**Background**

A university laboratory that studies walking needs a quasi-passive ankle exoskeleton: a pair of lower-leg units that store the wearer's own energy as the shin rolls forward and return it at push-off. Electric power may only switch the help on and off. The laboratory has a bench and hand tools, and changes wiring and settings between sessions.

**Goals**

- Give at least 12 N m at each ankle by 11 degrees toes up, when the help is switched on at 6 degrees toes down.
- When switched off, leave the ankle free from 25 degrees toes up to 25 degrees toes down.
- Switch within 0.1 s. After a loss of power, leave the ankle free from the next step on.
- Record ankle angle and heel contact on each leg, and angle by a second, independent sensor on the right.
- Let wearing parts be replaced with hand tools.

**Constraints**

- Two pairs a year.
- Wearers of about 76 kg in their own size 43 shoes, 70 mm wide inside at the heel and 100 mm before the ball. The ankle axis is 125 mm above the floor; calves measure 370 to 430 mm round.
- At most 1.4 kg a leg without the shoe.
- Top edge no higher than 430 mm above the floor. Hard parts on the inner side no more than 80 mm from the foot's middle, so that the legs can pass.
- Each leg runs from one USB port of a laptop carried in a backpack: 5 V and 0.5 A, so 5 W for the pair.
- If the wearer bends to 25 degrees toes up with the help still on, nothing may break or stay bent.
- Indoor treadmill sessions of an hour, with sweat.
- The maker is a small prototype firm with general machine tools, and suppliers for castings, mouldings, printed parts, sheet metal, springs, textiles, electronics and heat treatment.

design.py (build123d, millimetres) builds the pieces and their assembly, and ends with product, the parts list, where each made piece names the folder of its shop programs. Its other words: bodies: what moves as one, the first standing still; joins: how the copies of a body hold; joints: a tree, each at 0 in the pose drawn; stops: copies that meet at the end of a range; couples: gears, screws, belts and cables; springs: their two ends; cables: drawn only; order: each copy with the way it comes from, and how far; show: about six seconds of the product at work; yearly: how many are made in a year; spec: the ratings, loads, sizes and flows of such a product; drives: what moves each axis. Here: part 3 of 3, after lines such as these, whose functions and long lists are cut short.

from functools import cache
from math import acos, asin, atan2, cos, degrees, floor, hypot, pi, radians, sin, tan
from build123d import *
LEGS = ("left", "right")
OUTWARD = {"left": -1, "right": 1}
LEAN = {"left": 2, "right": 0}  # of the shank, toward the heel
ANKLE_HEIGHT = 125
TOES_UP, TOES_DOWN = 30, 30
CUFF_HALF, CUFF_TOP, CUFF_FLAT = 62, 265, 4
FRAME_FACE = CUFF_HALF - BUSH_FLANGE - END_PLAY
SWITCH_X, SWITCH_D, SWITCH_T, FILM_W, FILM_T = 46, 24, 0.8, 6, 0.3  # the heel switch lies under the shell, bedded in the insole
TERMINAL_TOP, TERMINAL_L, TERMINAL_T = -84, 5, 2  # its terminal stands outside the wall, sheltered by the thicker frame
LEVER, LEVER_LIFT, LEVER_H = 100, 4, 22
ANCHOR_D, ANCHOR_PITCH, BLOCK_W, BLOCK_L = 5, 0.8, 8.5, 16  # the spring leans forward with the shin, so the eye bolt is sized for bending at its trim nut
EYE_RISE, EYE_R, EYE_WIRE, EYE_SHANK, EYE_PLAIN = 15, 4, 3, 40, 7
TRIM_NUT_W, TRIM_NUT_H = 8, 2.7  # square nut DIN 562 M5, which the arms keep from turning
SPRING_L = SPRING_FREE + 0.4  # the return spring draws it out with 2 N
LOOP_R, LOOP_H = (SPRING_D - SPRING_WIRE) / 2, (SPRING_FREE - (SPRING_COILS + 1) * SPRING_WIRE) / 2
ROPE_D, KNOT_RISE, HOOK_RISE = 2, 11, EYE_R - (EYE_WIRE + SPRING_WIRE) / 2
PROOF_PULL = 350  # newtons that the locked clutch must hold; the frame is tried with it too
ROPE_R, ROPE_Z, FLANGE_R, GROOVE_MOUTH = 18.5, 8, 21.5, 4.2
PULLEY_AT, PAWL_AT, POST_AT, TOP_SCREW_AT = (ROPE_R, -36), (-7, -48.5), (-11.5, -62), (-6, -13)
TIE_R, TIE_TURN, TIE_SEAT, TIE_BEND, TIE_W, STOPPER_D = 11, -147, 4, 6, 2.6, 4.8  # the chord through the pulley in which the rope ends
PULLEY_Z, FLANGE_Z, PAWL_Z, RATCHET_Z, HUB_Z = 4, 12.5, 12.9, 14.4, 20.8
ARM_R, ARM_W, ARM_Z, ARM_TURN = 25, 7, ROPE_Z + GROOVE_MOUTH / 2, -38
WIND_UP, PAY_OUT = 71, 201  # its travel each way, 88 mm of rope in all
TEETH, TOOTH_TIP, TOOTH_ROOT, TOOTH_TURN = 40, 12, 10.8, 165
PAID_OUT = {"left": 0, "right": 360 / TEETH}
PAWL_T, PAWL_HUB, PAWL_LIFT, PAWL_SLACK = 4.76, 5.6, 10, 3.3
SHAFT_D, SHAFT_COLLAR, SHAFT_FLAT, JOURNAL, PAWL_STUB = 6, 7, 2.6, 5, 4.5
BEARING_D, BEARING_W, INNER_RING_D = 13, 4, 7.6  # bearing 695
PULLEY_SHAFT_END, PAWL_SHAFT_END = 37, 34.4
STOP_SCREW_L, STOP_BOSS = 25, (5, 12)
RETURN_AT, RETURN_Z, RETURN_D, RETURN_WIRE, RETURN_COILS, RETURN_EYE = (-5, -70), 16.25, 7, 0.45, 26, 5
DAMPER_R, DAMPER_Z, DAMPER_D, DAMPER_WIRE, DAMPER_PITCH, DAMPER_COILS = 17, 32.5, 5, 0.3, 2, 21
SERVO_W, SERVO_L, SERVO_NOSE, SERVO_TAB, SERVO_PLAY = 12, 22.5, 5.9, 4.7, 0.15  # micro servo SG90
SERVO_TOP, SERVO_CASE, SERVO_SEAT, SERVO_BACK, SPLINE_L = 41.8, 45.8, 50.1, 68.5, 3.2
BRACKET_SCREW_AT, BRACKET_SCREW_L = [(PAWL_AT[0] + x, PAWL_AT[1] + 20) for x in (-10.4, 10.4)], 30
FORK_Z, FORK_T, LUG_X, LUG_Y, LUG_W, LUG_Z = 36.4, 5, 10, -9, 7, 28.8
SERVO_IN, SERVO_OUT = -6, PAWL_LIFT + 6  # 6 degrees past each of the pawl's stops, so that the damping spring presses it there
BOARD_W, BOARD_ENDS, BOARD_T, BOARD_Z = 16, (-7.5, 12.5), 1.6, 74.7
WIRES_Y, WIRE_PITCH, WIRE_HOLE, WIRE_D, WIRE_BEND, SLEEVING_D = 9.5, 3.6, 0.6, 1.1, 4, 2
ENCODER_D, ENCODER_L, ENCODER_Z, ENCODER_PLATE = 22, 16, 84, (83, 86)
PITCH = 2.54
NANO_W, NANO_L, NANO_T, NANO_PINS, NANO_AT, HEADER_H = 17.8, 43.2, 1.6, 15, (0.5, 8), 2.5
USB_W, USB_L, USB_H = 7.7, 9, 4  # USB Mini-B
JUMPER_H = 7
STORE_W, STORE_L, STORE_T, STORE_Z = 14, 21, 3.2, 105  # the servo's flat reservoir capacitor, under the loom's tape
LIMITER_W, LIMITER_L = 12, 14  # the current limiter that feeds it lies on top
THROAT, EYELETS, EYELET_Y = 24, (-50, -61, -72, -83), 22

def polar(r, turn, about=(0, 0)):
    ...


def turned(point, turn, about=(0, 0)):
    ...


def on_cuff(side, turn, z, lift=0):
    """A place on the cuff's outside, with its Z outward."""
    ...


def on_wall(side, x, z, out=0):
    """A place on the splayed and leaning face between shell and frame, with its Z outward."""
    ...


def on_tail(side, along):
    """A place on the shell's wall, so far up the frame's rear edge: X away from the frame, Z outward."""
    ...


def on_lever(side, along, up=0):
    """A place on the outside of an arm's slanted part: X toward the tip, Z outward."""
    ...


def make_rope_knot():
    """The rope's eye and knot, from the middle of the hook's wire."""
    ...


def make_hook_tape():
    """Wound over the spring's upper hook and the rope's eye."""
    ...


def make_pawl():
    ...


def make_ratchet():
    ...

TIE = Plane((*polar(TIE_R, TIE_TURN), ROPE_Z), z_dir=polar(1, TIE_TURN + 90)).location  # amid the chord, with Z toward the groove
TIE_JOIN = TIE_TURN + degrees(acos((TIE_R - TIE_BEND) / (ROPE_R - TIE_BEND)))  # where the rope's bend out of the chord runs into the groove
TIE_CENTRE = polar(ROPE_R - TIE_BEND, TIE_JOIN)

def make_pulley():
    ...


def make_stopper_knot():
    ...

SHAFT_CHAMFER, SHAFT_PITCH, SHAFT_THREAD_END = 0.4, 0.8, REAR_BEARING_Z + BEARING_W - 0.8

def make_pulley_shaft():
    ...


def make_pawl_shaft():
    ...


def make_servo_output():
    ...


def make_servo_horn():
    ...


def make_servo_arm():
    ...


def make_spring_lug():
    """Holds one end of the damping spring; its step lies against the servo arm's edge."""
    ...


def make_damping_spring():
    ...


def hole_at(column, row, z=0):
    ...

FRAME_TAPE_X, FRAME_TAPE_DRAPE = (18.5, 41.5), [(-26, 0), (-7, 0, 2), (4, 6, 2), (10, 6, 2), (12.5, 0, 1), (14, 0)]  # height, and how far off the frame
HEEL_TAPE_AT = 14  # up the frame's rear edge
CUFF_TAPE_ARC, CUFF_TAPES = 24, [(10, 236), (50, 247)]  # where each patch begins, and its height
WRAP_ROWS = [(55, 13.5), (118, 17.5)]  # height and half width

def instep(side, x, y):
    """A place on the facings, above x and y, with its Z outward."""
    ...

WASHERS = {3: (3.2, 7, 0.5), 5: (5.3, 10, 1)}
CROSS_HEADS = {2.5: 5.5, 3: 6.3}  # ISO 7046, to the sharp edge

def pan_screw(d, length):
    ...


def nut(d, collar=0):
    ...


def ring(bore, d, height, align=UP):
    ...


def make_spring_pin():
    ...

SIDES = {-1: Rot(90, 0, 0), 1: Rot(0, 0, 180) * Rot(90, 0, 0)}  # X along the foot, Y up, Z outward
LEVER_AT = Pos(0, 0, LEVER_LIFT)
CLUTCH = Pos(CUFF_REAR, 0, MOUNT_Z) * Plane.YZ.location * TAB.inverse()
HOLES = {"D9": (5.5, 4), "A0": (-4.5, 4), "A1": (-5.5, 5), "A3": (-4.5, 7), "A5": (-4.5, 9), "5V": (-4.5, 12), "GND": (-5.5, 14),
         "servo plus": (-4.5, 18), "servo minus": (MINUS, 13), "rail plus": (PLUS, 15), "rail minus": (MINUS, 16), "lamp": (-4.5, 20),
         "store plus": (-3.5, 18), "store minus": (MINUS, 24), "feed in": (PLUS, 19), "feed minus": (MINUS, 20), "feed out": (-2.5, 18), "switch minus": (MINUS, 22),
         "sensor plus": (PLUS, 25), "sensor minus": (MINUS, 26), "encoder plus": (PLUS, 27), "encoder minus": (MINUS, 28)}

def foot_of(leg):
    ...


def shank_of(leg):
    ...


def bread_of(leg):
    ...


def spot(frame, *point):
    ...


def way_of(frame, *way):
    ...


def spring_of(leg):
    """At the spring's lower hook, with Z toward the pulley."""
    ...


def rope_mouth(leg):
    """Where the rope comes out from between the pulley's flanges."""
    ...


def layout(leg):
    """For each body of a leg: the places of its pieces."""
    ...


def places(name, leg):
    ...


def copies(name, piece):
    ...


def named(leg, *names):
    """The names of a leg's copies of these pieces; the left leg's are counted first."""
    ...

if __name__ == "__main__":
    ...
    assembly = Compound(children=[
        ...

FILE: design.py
        *copies("Pulley", make_pulley()),  # Pulley
        *copies("Pulley shaft", make_pulley_shaft()),  # Pulley shaft
        *copies("Ratchet", make_ratchet()),  # Ratchet
        *copies("Pulley bearing inner ring", ring(JOURNAL - 0.005, INNER_RING_D, BEARING_W)),  # Pulley bearing inner ring
        *copies("Pulley nut", nut(5)),  # Pulley nut
        *copies("Arm washer", ring(*WASHERS[3])),  # Arm washer
        *copies("Arm screw", pan_screw(2.9, 6.5)),  # Arm screw
        *copies("Pawl", make_pawl()),  # Pawl
        *copies("Pawl shaft", make_pawl_shaft()),  # Pawl shaft
        *copies("Pawl bearing inner ring", ring(JOURNAL - 0.005, INNER_RING_D, BEARING_W)),  # Pawl bearing inner ring
        *copies("Pawl pin", make_spring_pin()),  # Pawl pin
        *copies("Servo output", make_servo_output()),  # Servo output
        *copies("Servo horn", make_servo_horn()),  # Servo horn
        *copies("Servo arm", make_servo_arm()),  # Servo arm
        *copies("Horn screw", pan_screw(2, 6)),  # Horn screw
        *copies("Spring lug", make_spring_lug()),  # Spring lug
        *copies("Lug screw", pan_screw(2.2, 9.5)),  # Lug screw
        *copies("Damping spring", make_damping_spring()),  # Damping spring
        *copies("Stopper knot", make_stopper_knot()),  # Stopper knot
        *copies("Rope knot", make_rope_knot()),  # Rope knot
        *copies("Hook tape", make_hook_tape()),  # Hook tape
    ])


# ================================================================ cables
def cable(d, finish, *stops):
    """stops: (body, point) or (body, point, direction); without a direction the cable heads from the stop before to the one after."""
    points = [stop[1] for stop in stops]
    runs = [(b - a).normalized() for a, b in zip(points, points[1:])]
    ways = [stop[2] if len(stop) > 2 else before + after for stop, before, after in zip(stops, runs[:1] + runs, runs + runs[-1:])]
    return {"d": d, "finish": finish, "through": [[stop[0], list(stop[1]), list(way.normalized())] for stop, way in zip(stops, ways)]}


def cables_of(leg):
    s, body = OUTWARD[leg], f"{leg} shank"
    foot, shank, bread = foot_of(leg), shank_of(leg), bread_of(leg)
    clutch, lever, outer = shank * CLUTCH, foot * LEVER_AT, shank * SIDES[s]

    def at(frame, point, way=None, on=body):
        return (on, spot(frame, *point), *([way_of(frame, *way)] if way else []))

    side = lambda x, z, out, way=None: at(shank, (x, s * out, z), way and (way[0], s * way[2], way[1]))
    shoe = lambda x, z, out, way=None: at(foot, (x, s * out, z), way and (way[0], s * way[2], way[1]), "feet")
    pin = lambda name, way: at(bread, hole_at(*HOLES[name], JUMPER_H), (0, 0, way))
    over = lambda column, row, z, way=None: at(bread, hole_at(column, row, z), way)

    def cuff(turn, z, lift, along=False):
        return (body, (shank * on_cuff(s, turn, z, lift)).position, *([way_of(shank, -cos(radians(turn)), s * sin(radians(turn)), 0)] if along else []))

    def wrap(x):
        (low, _), (high, _) = WRAP_ROWS
        return [at(outer, (x, z, CUFF_HALF + 11.3), (0, -1, 0)) for z in (high, low)]

    out = [cable(3.6, "black rubber", at(bread, (NANO_AT[0] * PITCH, -NANO_AT[1] * PITCH + NANO_L / 2 + 32.5, HEADER_H + NANO_T + USB_H / 2), (0, 1, 0)),
                 *[side(*p) for p in ((-3, 268, 78), (-15, 296, 78), (-17, 322, 78), (-36, 340, 78), (-66, 350, 78), (-112, 352, 78), (-133, 366, 78), (-121, 396, 78), (-103, 445, 78))])]

    (turn_1, z_1), (turn_2, z_2) = CUFF_TAPES
    x, y = PAWL_AT[0], PAWL_AT[1] - SERVO_NOSE
    for k, colour, name in ((1, "#f0a818", "D9"), (0, "red", "servo plus"), (-1, "brown", "servo minus")):
        e, (column, row) = 1.2 * k, HOLES[name]
        if leg == "left":  # it arches over the mounting bolt
            arch = [(x + 16, y + 3, 62 + e), (x + 17, -28, 55 + e), (x + 12, -8, 38 + e), (0, 3, 19 + e), (-9, 1 + e, 8)]
        else:  # it hangs round the clutch and passes under the bolt
            arch = [(x - 19, y + 2, 55 + e), (x - 25, -38, 40 + e), (x - 20, -16, 22 + e), (x - 6, -6.5, 15 + e), (0, -5.8, 14 + e), (10, -4 + e, 6)]
        run = [at(clutch, (x - s * e, y, SERVO_BACK - 3), (0, -1, 0)), at(clutch, (x - s * (9 + e / 2), y - 9 + e, SERVO_BACK - 3)), *[at(clutch, p) for p in arch],
               cuff(turn_2 + CUFF_TAPE_ARC, z_2 + e, 1.2, True), cuff(turn_2 + CUFF_TAPE_ARC / 2, z_2 + e, 1.2, True), cuff(turn_2, z_2 + e, 1.2, True),
               cuff(40 - e, z_2 - 6 + e, 7), cuff(34 - e, z_2 - 20, 11), cuff(45, z_2 - 36 - e, 11), cuff(57 + e, z_2 - 22, 10), cuff(46, z_1 + e, 4),
               cuff(turn_1 + CUFF_TAPE_ARC, z_1 + e, 1.2, True), cuff(turn_1 + CUFF_TAPE_ARC / 2, z_1 + e, 1.2, True), cuff(turn_1, z_1 + e, 1.2, True),
               side(2, z_1 - 3 + e, 66), side(-9 - e, 219, 74 + e)]
        if name == "D9":
            run += [over(s * 7, 2, 17), over(s * 2.5, 7, 19), over(column - 2, row + 1, 15)]
        else:
            run += [over((column + s * 7) / 2, 0, 17 + k), over(column - 1 - k, row - 4, 19 + k)]
        out.append(cable(1.2, f"{colour} plastic", *run, pin(name, -1)))

    for colour, a, b, rise in (("red", "5V", "rail plus", 14), ("black", "GND", "rail minus", 16), ("white", "A3", "lamp", 21)):
        out.append(cable(1.3, f"{colour} plastic", pin(a, 1), over(*[(p + q) / 2 for p, q in zip(HOLES[a], HOLES[b])], rise), pin(b, -1)))

    def down(name, x):
        column, row = HOLES[name]
        steps = [over(column - 1, (row + 26) / 2, 17 + abs(x) / 2)] if row < 20 else []
        return [pin(name, 1), *([over(column - 0.4, row + 2.5, 15)] if row < 20 else []), *steps, over(column * 0.8, max(row + 3, 28), 14 if row < 27 else 13), *wrap(x)]

    for k, colour, name in ((-1, "orange", "sensor plus"), (0, "green", "A0"), (1, "blue", "sensor minus")):
        joint = outer * Pos(k * WIRE_PITCH, WIRES_Y, BOARD_Z + BOARD_T)
        out.append(cable(WIRE_D, f"{colour} plastic", *down(name, 1.5 * k), at(outer, (2.5 * k, 34, 79)),
                         *[at(joint, (0, y, WIRE_BEND), (0, -1, 0)) for y in (WIRE_BEND + 4, WIRE_BEND)], at(joint, (0, 0, 0), (0, 0, -1))))

    for k, colour, name in ((1, "red", "store plus"), (-1, "black", "store minus")):
        column, row = HOLES[name]
        out.append(cable(1.1, f"{colour} plastic", pin(name, 1), over(column + 0.5, row + 3, 14), over((column - 1) / 2, 30, 10), at(outer, (2.5 * k, STORE_Z + 16, CUFF_HALF + 7)),
                         at(outer, (2.5 * k, STORE_Z + STORE_L / 2, CUFF_HALF + STORE_T / 2), (0, -1, 0))))

    limiter = places("Current limiter", leg)[0]
    for k, colour, name in ((-1, "black", "feed minus"), (0, "red", "feed in"), (1, "blue", "feed out")):
        column, row = HOLES[name]
        out.append(cable(1.1, f"{colour} plastic", pin(name, 1), over(column + 1.5, row + 3, 17), over((column + 2) / 2, 29, 13), at(limiter, (4 * k, LIMITER_L / 2 + 12, 6)),
                         at(limiter, (4 * k, LIMITER_L / 2, BOARD_T), (0, -1, 0))))

    slant = lever * on_lever(s, 7.5)
    for k, name in ((-1, "A5"), (1, "switch minus")):
        e = 0.55 * k
        spare = [side(*polar(4.5 + e, -90 * turn, (9, 49)), 73 - 0.6 * turn) for turn in range(9)]  # two turns, coiled under the loom's tape
        out.append(cable(1, "black plastic", *down(name, -s * 7 + e), *spare,
                         side(14.5 + e, 18, 72), shoe(12.5 + e, 0, 70), shoe(14.5, -4 + e, 64), *[shoe(x, 1 + e, FRAME_FACE + 1, (1, 0, 0)) for x in FRAME_TAPE_X],
                         at(slant, (-5, s * e, 1.2), (1, 0, 0), "feet"), at(slant, (5, s * e, 1.2), (1, 0, 0), "feet"),
                         at(lever * on_lever(s, 21 + e, -8), (0, 0, 3), on="feet"), at(lever * on_lever(s, 17 + e, -24), (0, 0, 0), on="feet"), shoe(39 + e, -50, 38),
                         *[at(foot * on_tail(s, along), (1.3 + e, 0, 0.8), on="feet") for along in (27, HEEL_TAPE_AT + 4, HEEL_TAPE_AT - 4)],
                         at(foot * on_wall(s, SWITCH_X + 3.5 + 2 * e, TERMINAL_TOP), (0, 0, TERMINAL_T / 2), on="feet")))

    if leg == "right":
        for k, colour, name in ((-1, "red", "encoder plus"), (0, "white", "A1"), (1, "black", "encoder minus")):
            out.append(cable(1.1, f"{colour} plastic", *down(name, 5 + 1.2 * k), at(outer, (7 + 1.2 * k, 45, 79)), at(outer, (5 + 1.2 * k, 37, 97)),
                             at(foot * SIDES[s], (1 + 1.2 * k, 25, 97), on="feet"),
                             at(foot * SIDES[s], (1.2 * k, ENCODER_D / 2 + 3, ENCODER_Z + 6), (0, -1, 0), "feet")))

    groove = lambda turn, on: at(clutch, (*polar(ROPE_R, turn, PULLEY_AT), ROPE_Z), (*polar(1, turn + 90), 0), on)
    knot = spring_of(leg) * Pos(0, 0, SPRING_L)
    tie = places("Pulley", leg)[0] * TIE
    out.append(cable(ROPE_D, "green fabric", *[at(tie, (0, 0, z), (0, 0, 1), f"{leg} pulley") for z in (-TIE_SEAT, turned(TIE_CENTRE, -TIE_TURN)[1])],
                     *[groove(TIE_JOIN + PAID_OUT[leg] + turn, f"{leg} pulley") for turn in (0, 45, 90)], *[groove(turn, body) for turn in (60, 100, 140, 180)], (body, rope_mouth(leg)),
                     at(knot, (0, 0, KNOT_RISE), (0, 0, -1), f"{leg} rope end")))
    return out


def laces_of(leg):
    s, floor = OUTWARD[leg], foot_of(leg) * Pos(0, 0, -ANKLE_HEIGHT)
    at = lambda x, y, lift: ("feet", spot(floor * instep(-s, x, y), 0, 0, lift))
    lace = lambda *stops: cable(3, "#3a322c fabric", *stops)
    crossed = [lace(at(a, side * EYELET_Y, 1.5), at((a + b) / 2, 0, 3.5 + 1.5 * side), at(b, -side * EYELET_Y, 1.5)) for a, b in zip(EYELETS, EYELETS[1:]) for side in (-1, 1)]
    bow = [lace(at(EYELETS[0], side * EYELET_Y, 1.5), at(EYELETS[0] - 3, side * 4, 8), at(-76, side * 12, 10), at(-100, side * 26, 5), at(-96, side * 37, 4),
                at(-76, side * 32, 5), at(EYELETS[0] - 8, side * 14, 12), at(EYELETS[0] - 3, 0, 7)) for side in (-1, 1)]
    return crossed + bow


# ================================================================ mechanism
def pulley_range(leg):
    return [-WIND_UP - PAID_OUT[leg], PAY_OUT - PAID_OUT[leg]]


def joints_of(leg):
    foot, clutch, body = foot_of(leg), shank_of(leg) * CLUTCH, f"{leg} shank"
    hinge = lambda name, at: {"name": f"{leg} {name}", "type": "hinge", "on": body, "moves": f"{leg} {name}", "at": list(spot(clutch, *at, RATCHET_Z)), "axis": list(way_of(clutch, 0, 0, 1))}
    # The pawl holds the pulley against paying out only; under load its tip slides 2 degrees on, into the tooth's root
    # The servo arm's range is the controller's; the servo could turn 90 degrees.
    return [{"name": f"{leg} ankle", "type": "hinge", "on": "feet", "moves": body, "at": list(foot.position), "axis": list(way_of(foot, 0, 1, 0)),
             "range": [-TOES_UP - LEAN[leg], TOES_DOWN - LEAN[leg]], "holds_by": "load"},
            {**hinge("pawl", PAWL_AT), "range": [0, PAWL_LIFT]},
            {**hinge("pulley", PULLEY_AT), "range": pulley_range(leg), "after": {f"{leg} pawl": PAWL_LIFT}, "holds_by": named(leg, "Pawl", "Ratchet")},
            {**hinge("servo arm", PAWL_AT), "range": [SERVO_IN, SERVO_OUT]},
            {"name": f"{leg} rope", "type": "cord", "on": body, "moves": f"{leg} rope end", "at": list(rope_mouth(leg)), "axis": list(way_of(spring_of(leg), 0, 0, -1))}]


def stops_of(leg):
    (pawl, ratchet, screw, pulley), pins = named(leg, "Pawl", "Ratchet", "Pawl stop screw, thread lock", "Pulley"), named(leg, "Stop pin")
    return [{"joint": f"{leg} {joint}", "at": at, "between": pair} for joint, at, *pair in (
        ("pawl", 0, pawl, ratchet), ("pawl", PAWL_LIFT, pawl, screw), *[("pulley", end, pulley, pin) for end, pin in zip(pulley_range(leg), pins)])]


def springs_of(leg):
    clutch, spring = shank_of(leg) * CLUTCH, spring_of(leg)
    damper = lambda x: list(spot(clutch, PAWL_AT[0] + x, PAWL_AT[1] - DAMPER_R, DAMPER_Z))
    return [{"copy": named(leg, "Main spring")[0], "from": ["feet", list(spring.position)], "to": [f"{leg} rope end", list(spot(spring, 0, 0, SPRING_L))]},
            {"copy": named(leg, f"{leg.title()} return spring")[0], "from": [f"{leg} shank", list(spot(clutch, *RETURN_AT, RETURN_Z))],
             "to": [f"{leg} pulley", list(spot(clutch, *polar(ARM_R, ARM_TURN + PAID_OUT[leg], PULLEY_AT), RETURN_Z))]},
            {"copy": named(leg, "Damping spring")[0], "from": [f"{leg} servo arm", damper(LUG_X)], "to": [f"{leg} pawl", damper(0)]}]

def joins_of(leg):
    Leg = leg.title()
    holder, bread = f"{Leg} sensor holder", f"{Leg} breadboard"
    # The ratchet drives by its lobes and is shut in by the housing, however tight the printed hub comes out.
    pairs = [("Pivot bush", "Link", "press"),
             ("Heel switch", "Foot shell", "glue"), ("Lever tape", f"{Leg} lever arm", "glue"), ("Cuff tape", "Cuff", "glue"), ("Loom tape", "Cuff", "glue"),
             ("Stop pin", "Base plate", "press"), ("Stop insert", "Housing", "press"), ("Bracket insert", "Housing", "press"), ("Housing spacer", "Housing", "press"),
             ("Ratchet", "Pulley", "press"), ("Pulley shaft", "Pulley", "press"), ("Pulley bearing inner ring", "Pulley shaft", "press"),
             ("Pawl", "Pawl shaft", "glue"), ("Pawl pin", "Pawl shaft", "press"), ("Pawl bearing inner ring", "Pawl shaft", "press"),
             ("Strap fastener", "Pull strap", "sew"), ("Strap loop tape", "Pull strap", "sew"),
             ("Hook tape", "Rope knot", "glue"), ("Anchor tape", "Eye bolt", "glue"), ("Edge tape", "Cuff", "glue"),
             ("Frame tape", f"{Leg} foot frame", "glue"), ("Heel tape", f"{Leg} foot frame", "glue"), ("Current limiter", "Reservoir capacitor", "glue"),
             ("Board pad", holder, "glue"), ("Board pad", "Sensor board", "glue"), ("Wire sleeve", "Sensor board", "glue"), ("Potentiometer", "Sensor board", "solder"),
             ("Reservoir capacitor", "Cuff", "glue"), ("Encoder magnet", holder, "glue"),
             ("Encoder", "Encoder bracket", "glue"), (bread, "Cuff", "glue"), ("Controller pin", bread, "press"), ("Jumper pin", bread, "press"),
             ("Lamp", bread, "press"), ("Resistor", bread, "press"), ("Pull-up resistor", bread, "press"), ("USB plug", "USB socket", "press"),
             *[(part, "Controller", "solder") for part in ("Controller chip", "Reset button", "Program header")]]
    joins = [[a, named(leg, other)[k % len(named(leg, other))], how] for one, other, how in pairs for k, a in enumerate(named(leg, one))]
    return joins + [[a, named(leg, "Base plate", "Housing")[k % 2], ("glue", "press")[k % 2]] for k, a in enumerate(named(leg, "Bearing outer ring"))]


def steps_of(leg):
    s, Leg = OUTWARD[leg], leg.title()
    foot, shank = foot_of(leg), shank_of(leg)
    clutch, lever = shank * CLUTCH, foot * LEVER_AT
    back, front, outside, inside, up = way_of(clutch, 0, 0, 1), way_of(clutch, 0, 0, -1), way_of(foot, 0, s, 0), way_of(foot, 0, -s, 0), Vector(0, 0, 1)
    left, right = way_of(foot, 0, -1, 0), way_of(foot, 0, 1, 0)

    def put(way, travel, *names):
        chosen = [c for n in names for c in ([n] if n[0] == "@" or n[-1].isdigit() else named(leg, n))]
        return [{"put": chosen, "from": list(way), "travel": travel}] * bool(chosen)

    def each(name, travel, sign=1):
        """Every copy along its own axis."""
        ways = [tuple(round(v, 4) for v in way_of(at, 0, 0, sign)) for at in places(name, leg)]
        return [step for way in dict.fromkeys(ways) for step in put(way, travel, *[c for c, w in zip(named(leg, name), ways) if w == way])]

    first = lambda *names: [{"put": named(leg, *names)}]
    laid = lambda how, *names: [{"put": [c], "in_place": how} for c in named(leg, *names)]
    group = lambda name, steps: [{"group": f"{leg} {name}", "steps": steps}]
    outer_rings, inner_rings = named(leg, "Bearing outer ring"), named(leg, "Pulley bearing inner ring", "Pawl bearing inner ring")
    # Each bearing is pressed onto its shaft by the inner ring; the shafts then drop into the base plate.
    bearings = lambda k: put(front, 10, outer_rings[k], inner_rings[k]) + put(back, 20, outer_rings[k + 1], inner_rings[k + 1])
    # The main spring is laid sideways, pressed onto the eye by its mouth, and swung upright.
    spring = spring_of(leg)
    swing = {"at": list(spot(spring, LOOP_H - LOOP_R - EYE_WIRE / 2, 0, LOOP_R)), "axis": list(way_of(spring, 0, -1, 0)), "angle": 90}
    hooked = [{**step, "turn": swing} for step in each("Main spring", 30)]
    # Threaded: the return spring is hooked on, the damping spring is screwed through its lugs, and the straps are threaded and then sewn
    # Hook and loop tape are sewn to the pull strap before that is threaded
    # Tied: the finished unit is slid into the open shoe, which is then laced
    return [
        *group("eye bolt", first("Eye bolt") + each("Trim nut", 30, -1)),
        *group("lever", first("Right lever arm") + put(left, 10, "Anchor block") + put(left, 10, "Tip spacer") + put(left, 20, "Left lever arm")
               + each("Tip screw", 25) + each("Tip nut", 10) + put(up, 40, f"@{leg} eye bolt") + each("Anchor nut", 15)),
        *group("foot", first("Foot shell") + put(outside - up, 10, "Heel switch") + put(left, 30, "Left foot frame") + put(right, 30, "Right foot frame")
               + each("Heel screw", 12) + each("Wall screw", 12) + each("Shell screw", 12) + each("Shell nut", 8) + put(up, 40, f"@{leg} lever") + each("Lever screw", 12) + each("Lever nut", 8)),
        *group("left link", [{"put": named(leg, "Link")[:1]}] + put(right, 10, named(leg, "Pivot bush")[0])),
        *group("right link", [{"put": named(leg, "Link")[1:]}] + put(left, 10, named(leg, "Pivot bush")[1])),
        *group("pulley", first("Pulley") + put(back, 10, "Ratchet") + put(front, 45, "Pulley shaft") + bearings(0) + each("Arm washer", 5) + each("Arm screw", 12)),
        *group("pawl", first("Pawl shaft") + put(back, 30, "Pawl") + bearings(2)),
        *group("housing", first("Housing") + put(back, 30, "Housing spacer") + each("Bracket insert", 8) + each("Stop insert", 8)),
        *group("servo", first("Servo case", "Servo case screw", "Servo output") + put(front, 8, "Servo horn") + put(front, 8, "Servo arm") + each("Horn screw", 10) + put(front, 10, "Spring lug") + each("Lug screw", 12)),
        *group("clutch", first("Base plate") + put(back, 15, "Stop pin") + put(front, 10, "Bearing cap") + each("Cap screw", 15) + each("Cap nut", 4)
               + put(back, 45, f"@{leg} pulley") + put(back, 45, f"@{leg} pawl") + put(back, 45, f"@{leg} housing") + each("Housing washer", 5)
               + each("Top screw", 35) + each("Top nut", 8) + each("Post nut", 8) + each("Post screw", 40)
               + each("Pulley nut", 15) + each("Pawl stop screw, thread lock", 30) + each("Pawl pin", 25) + laid("threaded", f"{Leg} return spring")
               + put(back, 25, "Servo bracket") + each("Bracket screw", 35) + put(back, 30, f"@{leg} servo") + each("Servo screw", 30)
               + laid("threaded", "Damping spring")),
        *group("sensor board", first("Sensor board") + put(inside, 6, "Potentiometer", "Potentiometer rotor") + put(outside, 4, "Board pad")),
        *group("sensor", first(f"{Leg} sensor holder") + put(inside, 12, f"@{leg} sensor board") + put(outside, 6, "Encoder magnet") + put(outside, 8, "Wire sleeve")),
        *(group("encoder", first("Encoder bracket") + put(outside, 6, "Encoder")) if leg == "right" else []),
        *group("shank", first("Cuff") + put(left, 10, f"@{leg} left link") + put(right, 10, f"@{leg} right link") + each("Link screw", 15) + each("Link nut", 8)
               + each("Mount screw", 30) + put(way_of(shank, 1, 0, 0), 30, f"@{leg} clutch") + each("Mount washer", 25) + each("Mount nut", 25)),
        *group("unit", [{"put": [f"@{leg} foot"]}] + put(way_of(shank, 0, 0, 1), 40, f"@{leg} shank") + each("Pivot sleeve", 10, -1) + each("Pivot washer", 6) + each("Pivot bolt", 20) + each("Pivot nut", 10)
               + put(outside, 15, "Sensor driver") + each("Driver nut", 6) + each("Driver screw", 40) + put(outside, 12, f"@{leg} sensor") + each("Holder nut", 6) + each("Holder screw", 15)
               + (put(outside, 25, f"@{leg} encoder") + each("Encoder nut", 8) if leg == "right" else [])
               + hooked + laid("tied", "Stopper knot", "Rope knot") + laid("wound", "Hook tape", "Anchor tape")
               + put(outside, 10, f"{Leg} breadboard", f"{Leg} row contact", f"{Leg} rail contact") + put(outside, 15, "Controller", "Controller header", "Controller pin", "Controller chip", "Reset button", "Program header", "USB socket")
               + [step for c in named(leg, "Lamp", "Resistor", "Pull-up resistor", "Jumper pin", "Reservoir capacitor", "Current limiter") for step in put(outside, 12, c)] + each("USB plug", 10)
               + put(outside, 20, "Loom tape") + put(outside + back, 10, "Cuff tape") + put(inside + back, 10, "Edge tape") + put(outside + back, 10, "Lever tape")
               + put(outside, 10, "Frame tape") + put(outside + back, 6, "Heel tape")
               + laid("threaded", "Buckle strap") + put(front, 10, "Buckle") + laid("threaded", "Pull strap", "Strap loop tape") + put(up, 30, "Strap fastener")),
        {"put": [f"@{leg} unit"], **({"from": [0, 0, 1], "travel": 100} if leg == "right" else {})},
        {"put": named(leg, f"{Leg} shoe sole", f"{Leg} shoe upper", f"{Leg} shoe eyelet"), "in_place": "tied"}]


def gait(leg, ankle, locked):
    """A leg's joints at an ankle angle. locked: the pawl is in, as it went in when the sole came flat."""
    exit_at = spot(CLUTCH, 0, PULLEY_AT[1], ROPE_Z)
    span = lambda turn: (spot(Rot(0, turn, 0), *exit_at) - spot(LEVER_AT, LEVER, 0, EYE_RISE)).length
    wound = lambda turn: degrees((span(turn) - span(LEAN[leg])) / ROPE_R)
    step = 360 / TEETH
    return {f"{leg} ankle": ankle - LEAN[leg], f"{leg} pulley": step * floor(wound(SOLE_FLAT) / step) if locked or ankle == SOLE_FLAT else wound(ankle),
            f"{leg} pawl": 0 if locked else PAWL_LIFT, f"{leg} servo arm": SERVO_IN if locked else SERVO_OUT}


# One stride: the pawl goes in, the shin rolls forward against the spring, the spring pushes off, the pawl lifts, the toes leave and the leg swings.
SOLE_FLAT = 6.5
STRIDE = [(SOLE_FLAT, True), (0, True), (-11, True), (SOLE_FLAT, True), (SOLE_FLAT, False), (14, False), (-5, False), (SOLE_FLAT, False)]
SHOW = [((LEAN["left"], False), (LEAN["right"], False)), (STRIDE[7], STRIDE[4]), *zip(STRIDE, STRIDE[4:] + STRIDE[:4])]

STEEL, WHITE, TAPE_GREY = "stainless steel 304", "white plastic", "#8e9094 plastic"
MADE = {"Cuff": (STEEL, "stainless steel"), "Link": (STEEL, "stainless steel"), "Left foot frame": (STEEL, "stainless steel"), "Right foot frame": (STEEL, "stainless steel"),
        "Left lever arm": (STEEL, "stainless steel"), "Right lever arm": (STEEL, "stainless steel"), "Buckle": (STEEL, "stainless steel"),
        "Foot shell": ("ABS", "black plastic"), "Buckle strap": ("fabric", "black fabric"), "Pull strap": ("fabric", "black fabric"),
        "Pivot bush": ("phosphor bronze", "bronze"), "Pivot sleeve": ("stainless steel 303", "stainless steel"), "Main spring": ("spring steel", "steel"),
        "Anchor block": ("aluminium 6061-T6", "aluminium"), "Base plate": ("aluminium 5052-H32", "aluminium"),
        "Ratchet": ("stainless steel 420", "stainless steel"), "Pawl": ("stainless steel 420", "stainless steel"),
        "Pulley shaft": ("stainless steel 303", "stainless steel"), "Pawl shaft": ("stainless steel 303", "stainless steel"), "Sensor board": ("FR4", "green plastic"),
        **{name: ("PA12", WHITE) for name in ("Housing", "Bearing cap", "Pulley", "Servo bracket", "Servo arm", "Spring lug", "Left sensor holder",
                                              "Right sensor holder", "Sensor driver", "Encoder bracket")}}
# Plain nuts and the screws in inserts are set with thread locker; all other nuts have a nylon insert.
# The heel screws pass through the ABS shell, so they are bought with a nylon patch (DIN 267-28) and go in dry
STANDARD = {"Wall screw": "ISO10642 M3x10", "Heel screw": "ISO10642 M3x6", "Shell screw": "ISO7380 M3x10", "Lever screw": "ISO7380 M3x12", "Tip screw": "ISO7045 M3x20",
            "Anchor nut": "ISO7040 M5", "Pivot washer": "ISO7089 M5", "Pivot bolt": "ISO4017 M5x20", "Pivot nut": "ISO7040 M5",
            "Driver screw": "ISO7045 M3x35", "Link screw": "ISO7380 M4x12", "Link nut": "ISO10511 M4", "Holder screw": "ISO7380 M4x12", "Holder nut": "ISO4032 M4",
            "Bearing outer ring": "BEARING 695", "Pulley bearing inner ring": "BEARING 695", "Pawl bearing inner ring": "BEARING 695",
            "Stop pin": "ISO2338 3x12", "Mount screw": "ISO7380 M5x25", "Mount washer": "ISO7089 M5", "Mount nut": "ISO7040 M5",
            "Top screw": "ISO4762 M3x30", "Housing washer": "ISO7089 M3", "Post screw": "ISO7045 M3x30", "Cap screw": "ISO7045 M2x8", "Cap nut": "ISO4032 M2", "Stop insert": "INSERT M2.5x4",
            "Bracket insert": "INSERT M3x4", "Servo screw": "TAPPING 2.2x9.5",
            "Pulley nut": "ISO4032 M5", "Arm screw": "TAPPING 2.9x6.5", "Arm washer": "ISO7089 M3", "Horn screw": "ISO7045 M2x6", "Lug screw": "TAPPING 2.2x9.5",
            **{f"{name} nut": "ISO10511 M3" for name in ("Shell", "Lever", "Tip")},
            **{f"{name} nut": "ISO4032 M3" for name in ("Driver", "Encoder", "Top", "Post")}}
SERVO, POT, NANO = "SG90 micro servo 4 to 6 V 0.7 A, plastic gears 260:1, with potentiometer", "SV01 rotary potentiometer 10k linear", "Arduino Nano controller board 5 V"
BOUGHT = {  # what it is sold as, finish, material and grams; of a part made of several materials one is named
    "Servo case": (SERVO, "#1c1f9e plastic", "PC", 8.5), "Servo output": (SERVO, WHITE, "acetal (POM)", 0.5),
    "Servo case screw": (SERVO, "zinc steel", "cold-heading steel C10C", 0.02),
    "Bracket screw": ("countersunk cross-head screw ISO 7046 M3 x 30", "zinc steel", "cold-heading steel C10C", 1.4),
    "Pawl stop screw, thread lock": ("countersunk cross-head screw ISO 7046 M2.5 x 25", "zinc steel", "cold-heading steel C10C", 0.8),
    "Servo horn": ("single-arm horn for SG90, 20 splines", WHITE, "PA6", 0.2),
    "Potentiometer": (POT, "black plastic", "PBT-GF30", 0.3), "Potentiometer rotor": (POT, WHITE, "PBT-GF30", 0.1),
    "Encoder": ("magnetic rotary encoder 22 mm, 5 V, analogue output", "aluminium", "aluminium 6061-T6", 20),
    "Encoder magnet": ("disc magnet N35 6 x 2.5, diametrally magnetised", "nickel", "magnet NdFeB", 0.5),
    "Heel switch": ("membrane switch pad 24 mm, with film tail", "black plastic", "PET", 1),
    "Controller": (NANO, "#173f7a plastic", "FR4", 3), "Controller chip": (NANO, "black plastic", "bakelite", 0.2),
    "Controller header": (NANO, "black plastic", "PA6", 0.3), "Controller pin": (NANO, "tin", "brass C260", 0.05),
    "Reset button": (NANO, WHITE, "PA6", 0.1), "Program header": (NANO, "black plastic", "PA6", 0.4), "USB socket": (NANO, "nickel", "brass C260", 0.8),
    "USB plug": ("USB Mini-B plug on its lead", "black rubber", "PVC", 4),
    **{f"{Leg} {part}": (f"solderless breadboard 82 x {width}, self-adhesive", finish, material, grams) for Leg, width in (("Left", 45), ("Right", 55))
       for part, finish, material, grams in (("breadboard", "#e9e7df plastic", "ABS", 0.65 * width), ("row contact", "nickel", "phosphor bronze", 0.2), ("rail contact", "nickel", "phosphor bronze", 1))},
    "Jumper pin": ("jumper wire plug, 1 pin", "black plastic", "brass C260", 0.1), "Lamp": ("red LED 3 mm 2 V 10 mA", "red plastic", "acrylic", 0.2),
    "Resistor": ("resistor 330 ohm 0.25 W", "#4f8fc0 plastic", "copper", 0.2),
    "Pull-up resistor": ("resistor 10 kohm 0.25 W", "#4f8fc0 plastic", "copper", 0.2),
    "Current limiter": ("current limiter module TPS2020, 5 V 0.3 A, 0.04 ohm, on leads", "green plastic", "FR4", 0.7),
    "Reservoir capacitor": ("flat supercapacitor 470 mF 5.5 V, 0.045 ohm, on leads", "tin", "aluminium 1050-H14", 1.5),
    "Board pad": ("double-sided foam tape 3 x 8 x 1", "black rubber", "foam", 0.01), "Wire sleeve": ("heat-shrink sleeve 2.4 mm", "black plastic", "PVC", 0.03),
    "Pawl pin": ("slotted spring pin ISO 8752 1.5 x 20", "steel", "spring steel", 0.2),
    "Eye bolt": ("eye bolt M5 x 40, fully threaded, class 8.8", "zinc steel", "bolt steel 23MnB4", 5.5),
    "Trim nut": ("square nut DIN 562 M5", "zinc steel", "cold-heading steel C10C", 1),
    "Tip spacer": ("round spacer 3.2 x 5 x 8.5", "stainless steel", "stainless steel 303", 0.8),
    "Housing spacer": ("round spacer 3.2 x 6 x 23", "stainless steel", "stainless steel 303", 3.7),
    "Strap fastener": ("hook tape 25 x 50", "black fabric", "fabric", 0.5), "Strap loop tape": ("loop tape 25 x 195", "black fabric", "fabric", 1.5),
    **{f"{leg.title()} return spring": ("extension spring 0.45 x 7, 26 coils, free length 18, 0.05 N/mm, initial tension 0.3 N", "stainless steel", "stainless spring steel 301", 0.7) for leg in LEGS},
    "Damping spring": ("open-wound spring 0.3 x 5 x 42, pitch 2", "stainless steel", "stainless spring steel 301", 0.2),
    **{f"{name} knot": ("HMPE cord 2 mm in a polyester sheath, 2500 N, knotted", "#0f6b4a fabric", "fabric", grams) for name, grams in (("Rope", 0.4), ("Stopper", 0.1))},
    **{f"{name} tape": ("cloth adhesive tape", TAPE_GREY, "fabric", grams) for name, grams in (("Hook", 0.3), ("Anchor", 0.2), ("Cuff", 0.3), ("Edge", 0.1), ("Lever", 0.1), ("Frame", 0.2), ("Heel", 0.1), ("Loom", 1.2))},
    **{f"{leg.title()} shoe {part}": (f"{leg} shoe, size 43", finish, material, grams) for leg in LEGS
       for part, finish, material, grams in (("sole", "black rubber", "rubber", 260), ("upper", "#33261e leather", "leather", 188), ("eyelet", "brass", "brass C260", 0.2))}}
EXTRAS = {"Pulley shaft": {"threads": [{"male": True, "d": JOURNAL, "pitch": SHAFT_PITCH, "from": [0, 0, PULLEY_SHAFT_END], "to": [0, 0, SHAFT_THREAD_END]}]},
          "Eye bolt": {"threads": [{"male": True, "d": ANCHOR_D, "pitch": ANCHOR_PITCH, "from": [0, 0, -EYE_PLAIN], "to": [0, 0, -EYE_SHANK]}]},
          "Trim nut": {"threads": [{"male": False, "d": ANCHOR_D, "pitch": ANCHOR_PITCH, "from": [0, 0, TRIM_NUT_H], "to": [0, 0, 0]}]},
          **{name: {"threads": [{"male": True, "d": d, "pitch": pitch, "from": [0, 0, (d - CROSS_HEADS[d]) / 2], "to": [0, 0, -length]}]}
             for name, d, pitch, length in (("Bracket screw", 3, 0.5, BRACKET_SCREW_L), ("Pawl stop screw, thread lock", 2.5, 0.45, STOP_SCREW_L))},
          "Servo output": {"threads": [{"male": False, "d": 2, "pitch": 0.4, "from": [0, 0, SERVO_TOP - SPLINE_L], "to": [0, 0, SERVO_TOP - SPLINE_L + 5]}]},
          **{name: {"flexible": True} for name in ("Buckle strap", "Pull strap", "Strap fastener", "Strap loop tape", "Hook tape", "Anchor tape", "Cuff tape", "Edge tape", "Lever tape",
                                                   "Frame tape", "Heel tape", "Loom tape", "Left return spring", "Right return spring", "Damping spring")},
          **{f"{leg.title()} shoe {part}": {"prop": True} for leg in LEGS for part in ("sole", "upper", "eyelet")}}
PIECES = {**{name: {"folder": name.lower().replace(" ", "_"), "material": material, "finish": finish} for name, (material, finish) in MADE.items()},
          **{name: {"bought": size, **({"finish": "zinc steel"} if "screw" in name else {})} for name, size in STANDARD.items()},
          **{name: dict(zip(("bought", "finish", "material", "grams"), row)) for name, row in BOUGHT.items()}}

product = {
    "name": "Quasi-passive ankle exoskeleton",
    "yearly": 2,
    "pieces": {name: {**entry, **EXTRAS.get(name, {})} for name, entry in PIECES.items()},
    "bodies": {"feet": [c for leg in LEGS for c in named(leg, *layout(leg)["feet"])],
               **{body: named(leg, *pieces) for leg in LEGS for body, pieces in layout(leg).items() if body != "feet"}},
    "joins": [join for leg in LEGS for join in joins_of(leg)],
    "joints": [joint for leg in LEGS for joint in joints_of(leg)],
    "stops": [stop for leg in LEGS for stop in stops_of(leg)],
    "couples": [{"follows": f"{leg} rope", "drive": f"{leg} pulley", "ratio": radians(ROPE_R), "drum": named(leg, "Pulley")[0]} for leg in LEGS],
    "springs": [spring for leg in LEGS for spring in springs_of(leg)],
    "drives": [{"joint": f"{leg} servo arm", "by": named(leg, "Servo case", "Servo output"), "rated": 0.04, "peak": 0.13, "speed": 500} for leg in LEGS],
    # Supply, each leg: 5 V and 0.5 A at most from a USB 2.0 port of the laptop, through the controller's 5V pin to the breadboard's rail.
    #   Servo, 0.7 A for 10 ms at starting and 50 mA on average; the damping spring keeps it from stalling: its own driver; pulses from D9;
    #     brown, red and orange lead round the cuff. It runs from the reservoir capacitor, which the rail fills through the current limiter
    #     with 0.4 A at most, in 10 s. In a move of 20 mC the servo keeps 4.5 V on a port of 5 V, and 4.3 V on one of 4.75 V.
    #   Potentiometer, 0.5 mA: A0; orange, green and blue wires down the outer strut.
    #   Encoder (right leg), 25 mA: A1; red, white and black wires down the outer strut.
    #   Heel switch: A5, pulled up through 10 kohms, and ground; black pair that loops over the hinge and runs down outside the shell.
    #   Lamp, 10 mA: A3, through 330 ohms to ground.
    #   There is no stop button, for nothing drives the ankle. If the lead pulls out, the capacitor feeds the rail back through the limiter, which is
    #     always enabled and conducts both ways. Under 4.25 V, and for 15 s after every start, the controller parks the servo out: that move ends
    #     above 4 V, and the controller runs for 2 s more. The damping spring lifts the pawl as soon as it is unloaded.
    #     A finger on a spring lug does the same.
    "cables": [c for leg in LEGS for c in cables_of(leg) + laces_of(leg)],
    "order": [step for leg in LEGS for step in steps_of(leg)],
    "show": [{"move": {**gait("left", *left), **gait("right", *right)}, "seconds": 0.6} for left, right in SHOW],
    "spec": {"grams": 2480, "volts": 5, "watts": 5,
             "loads": [load for leg in LEGS for load in (
                 {"on": named(leg, "Eye bolt")[0], "newtons": PROOF_PULL, "way": list(way_of(spring_of(leg), 0, 0, 1)), "at": list(spring_of(leg).position)},
                 {"joint": f"{leg} pulley", "newton_metres": PROOF_PULL * ROPE_R / 1000})]},
}
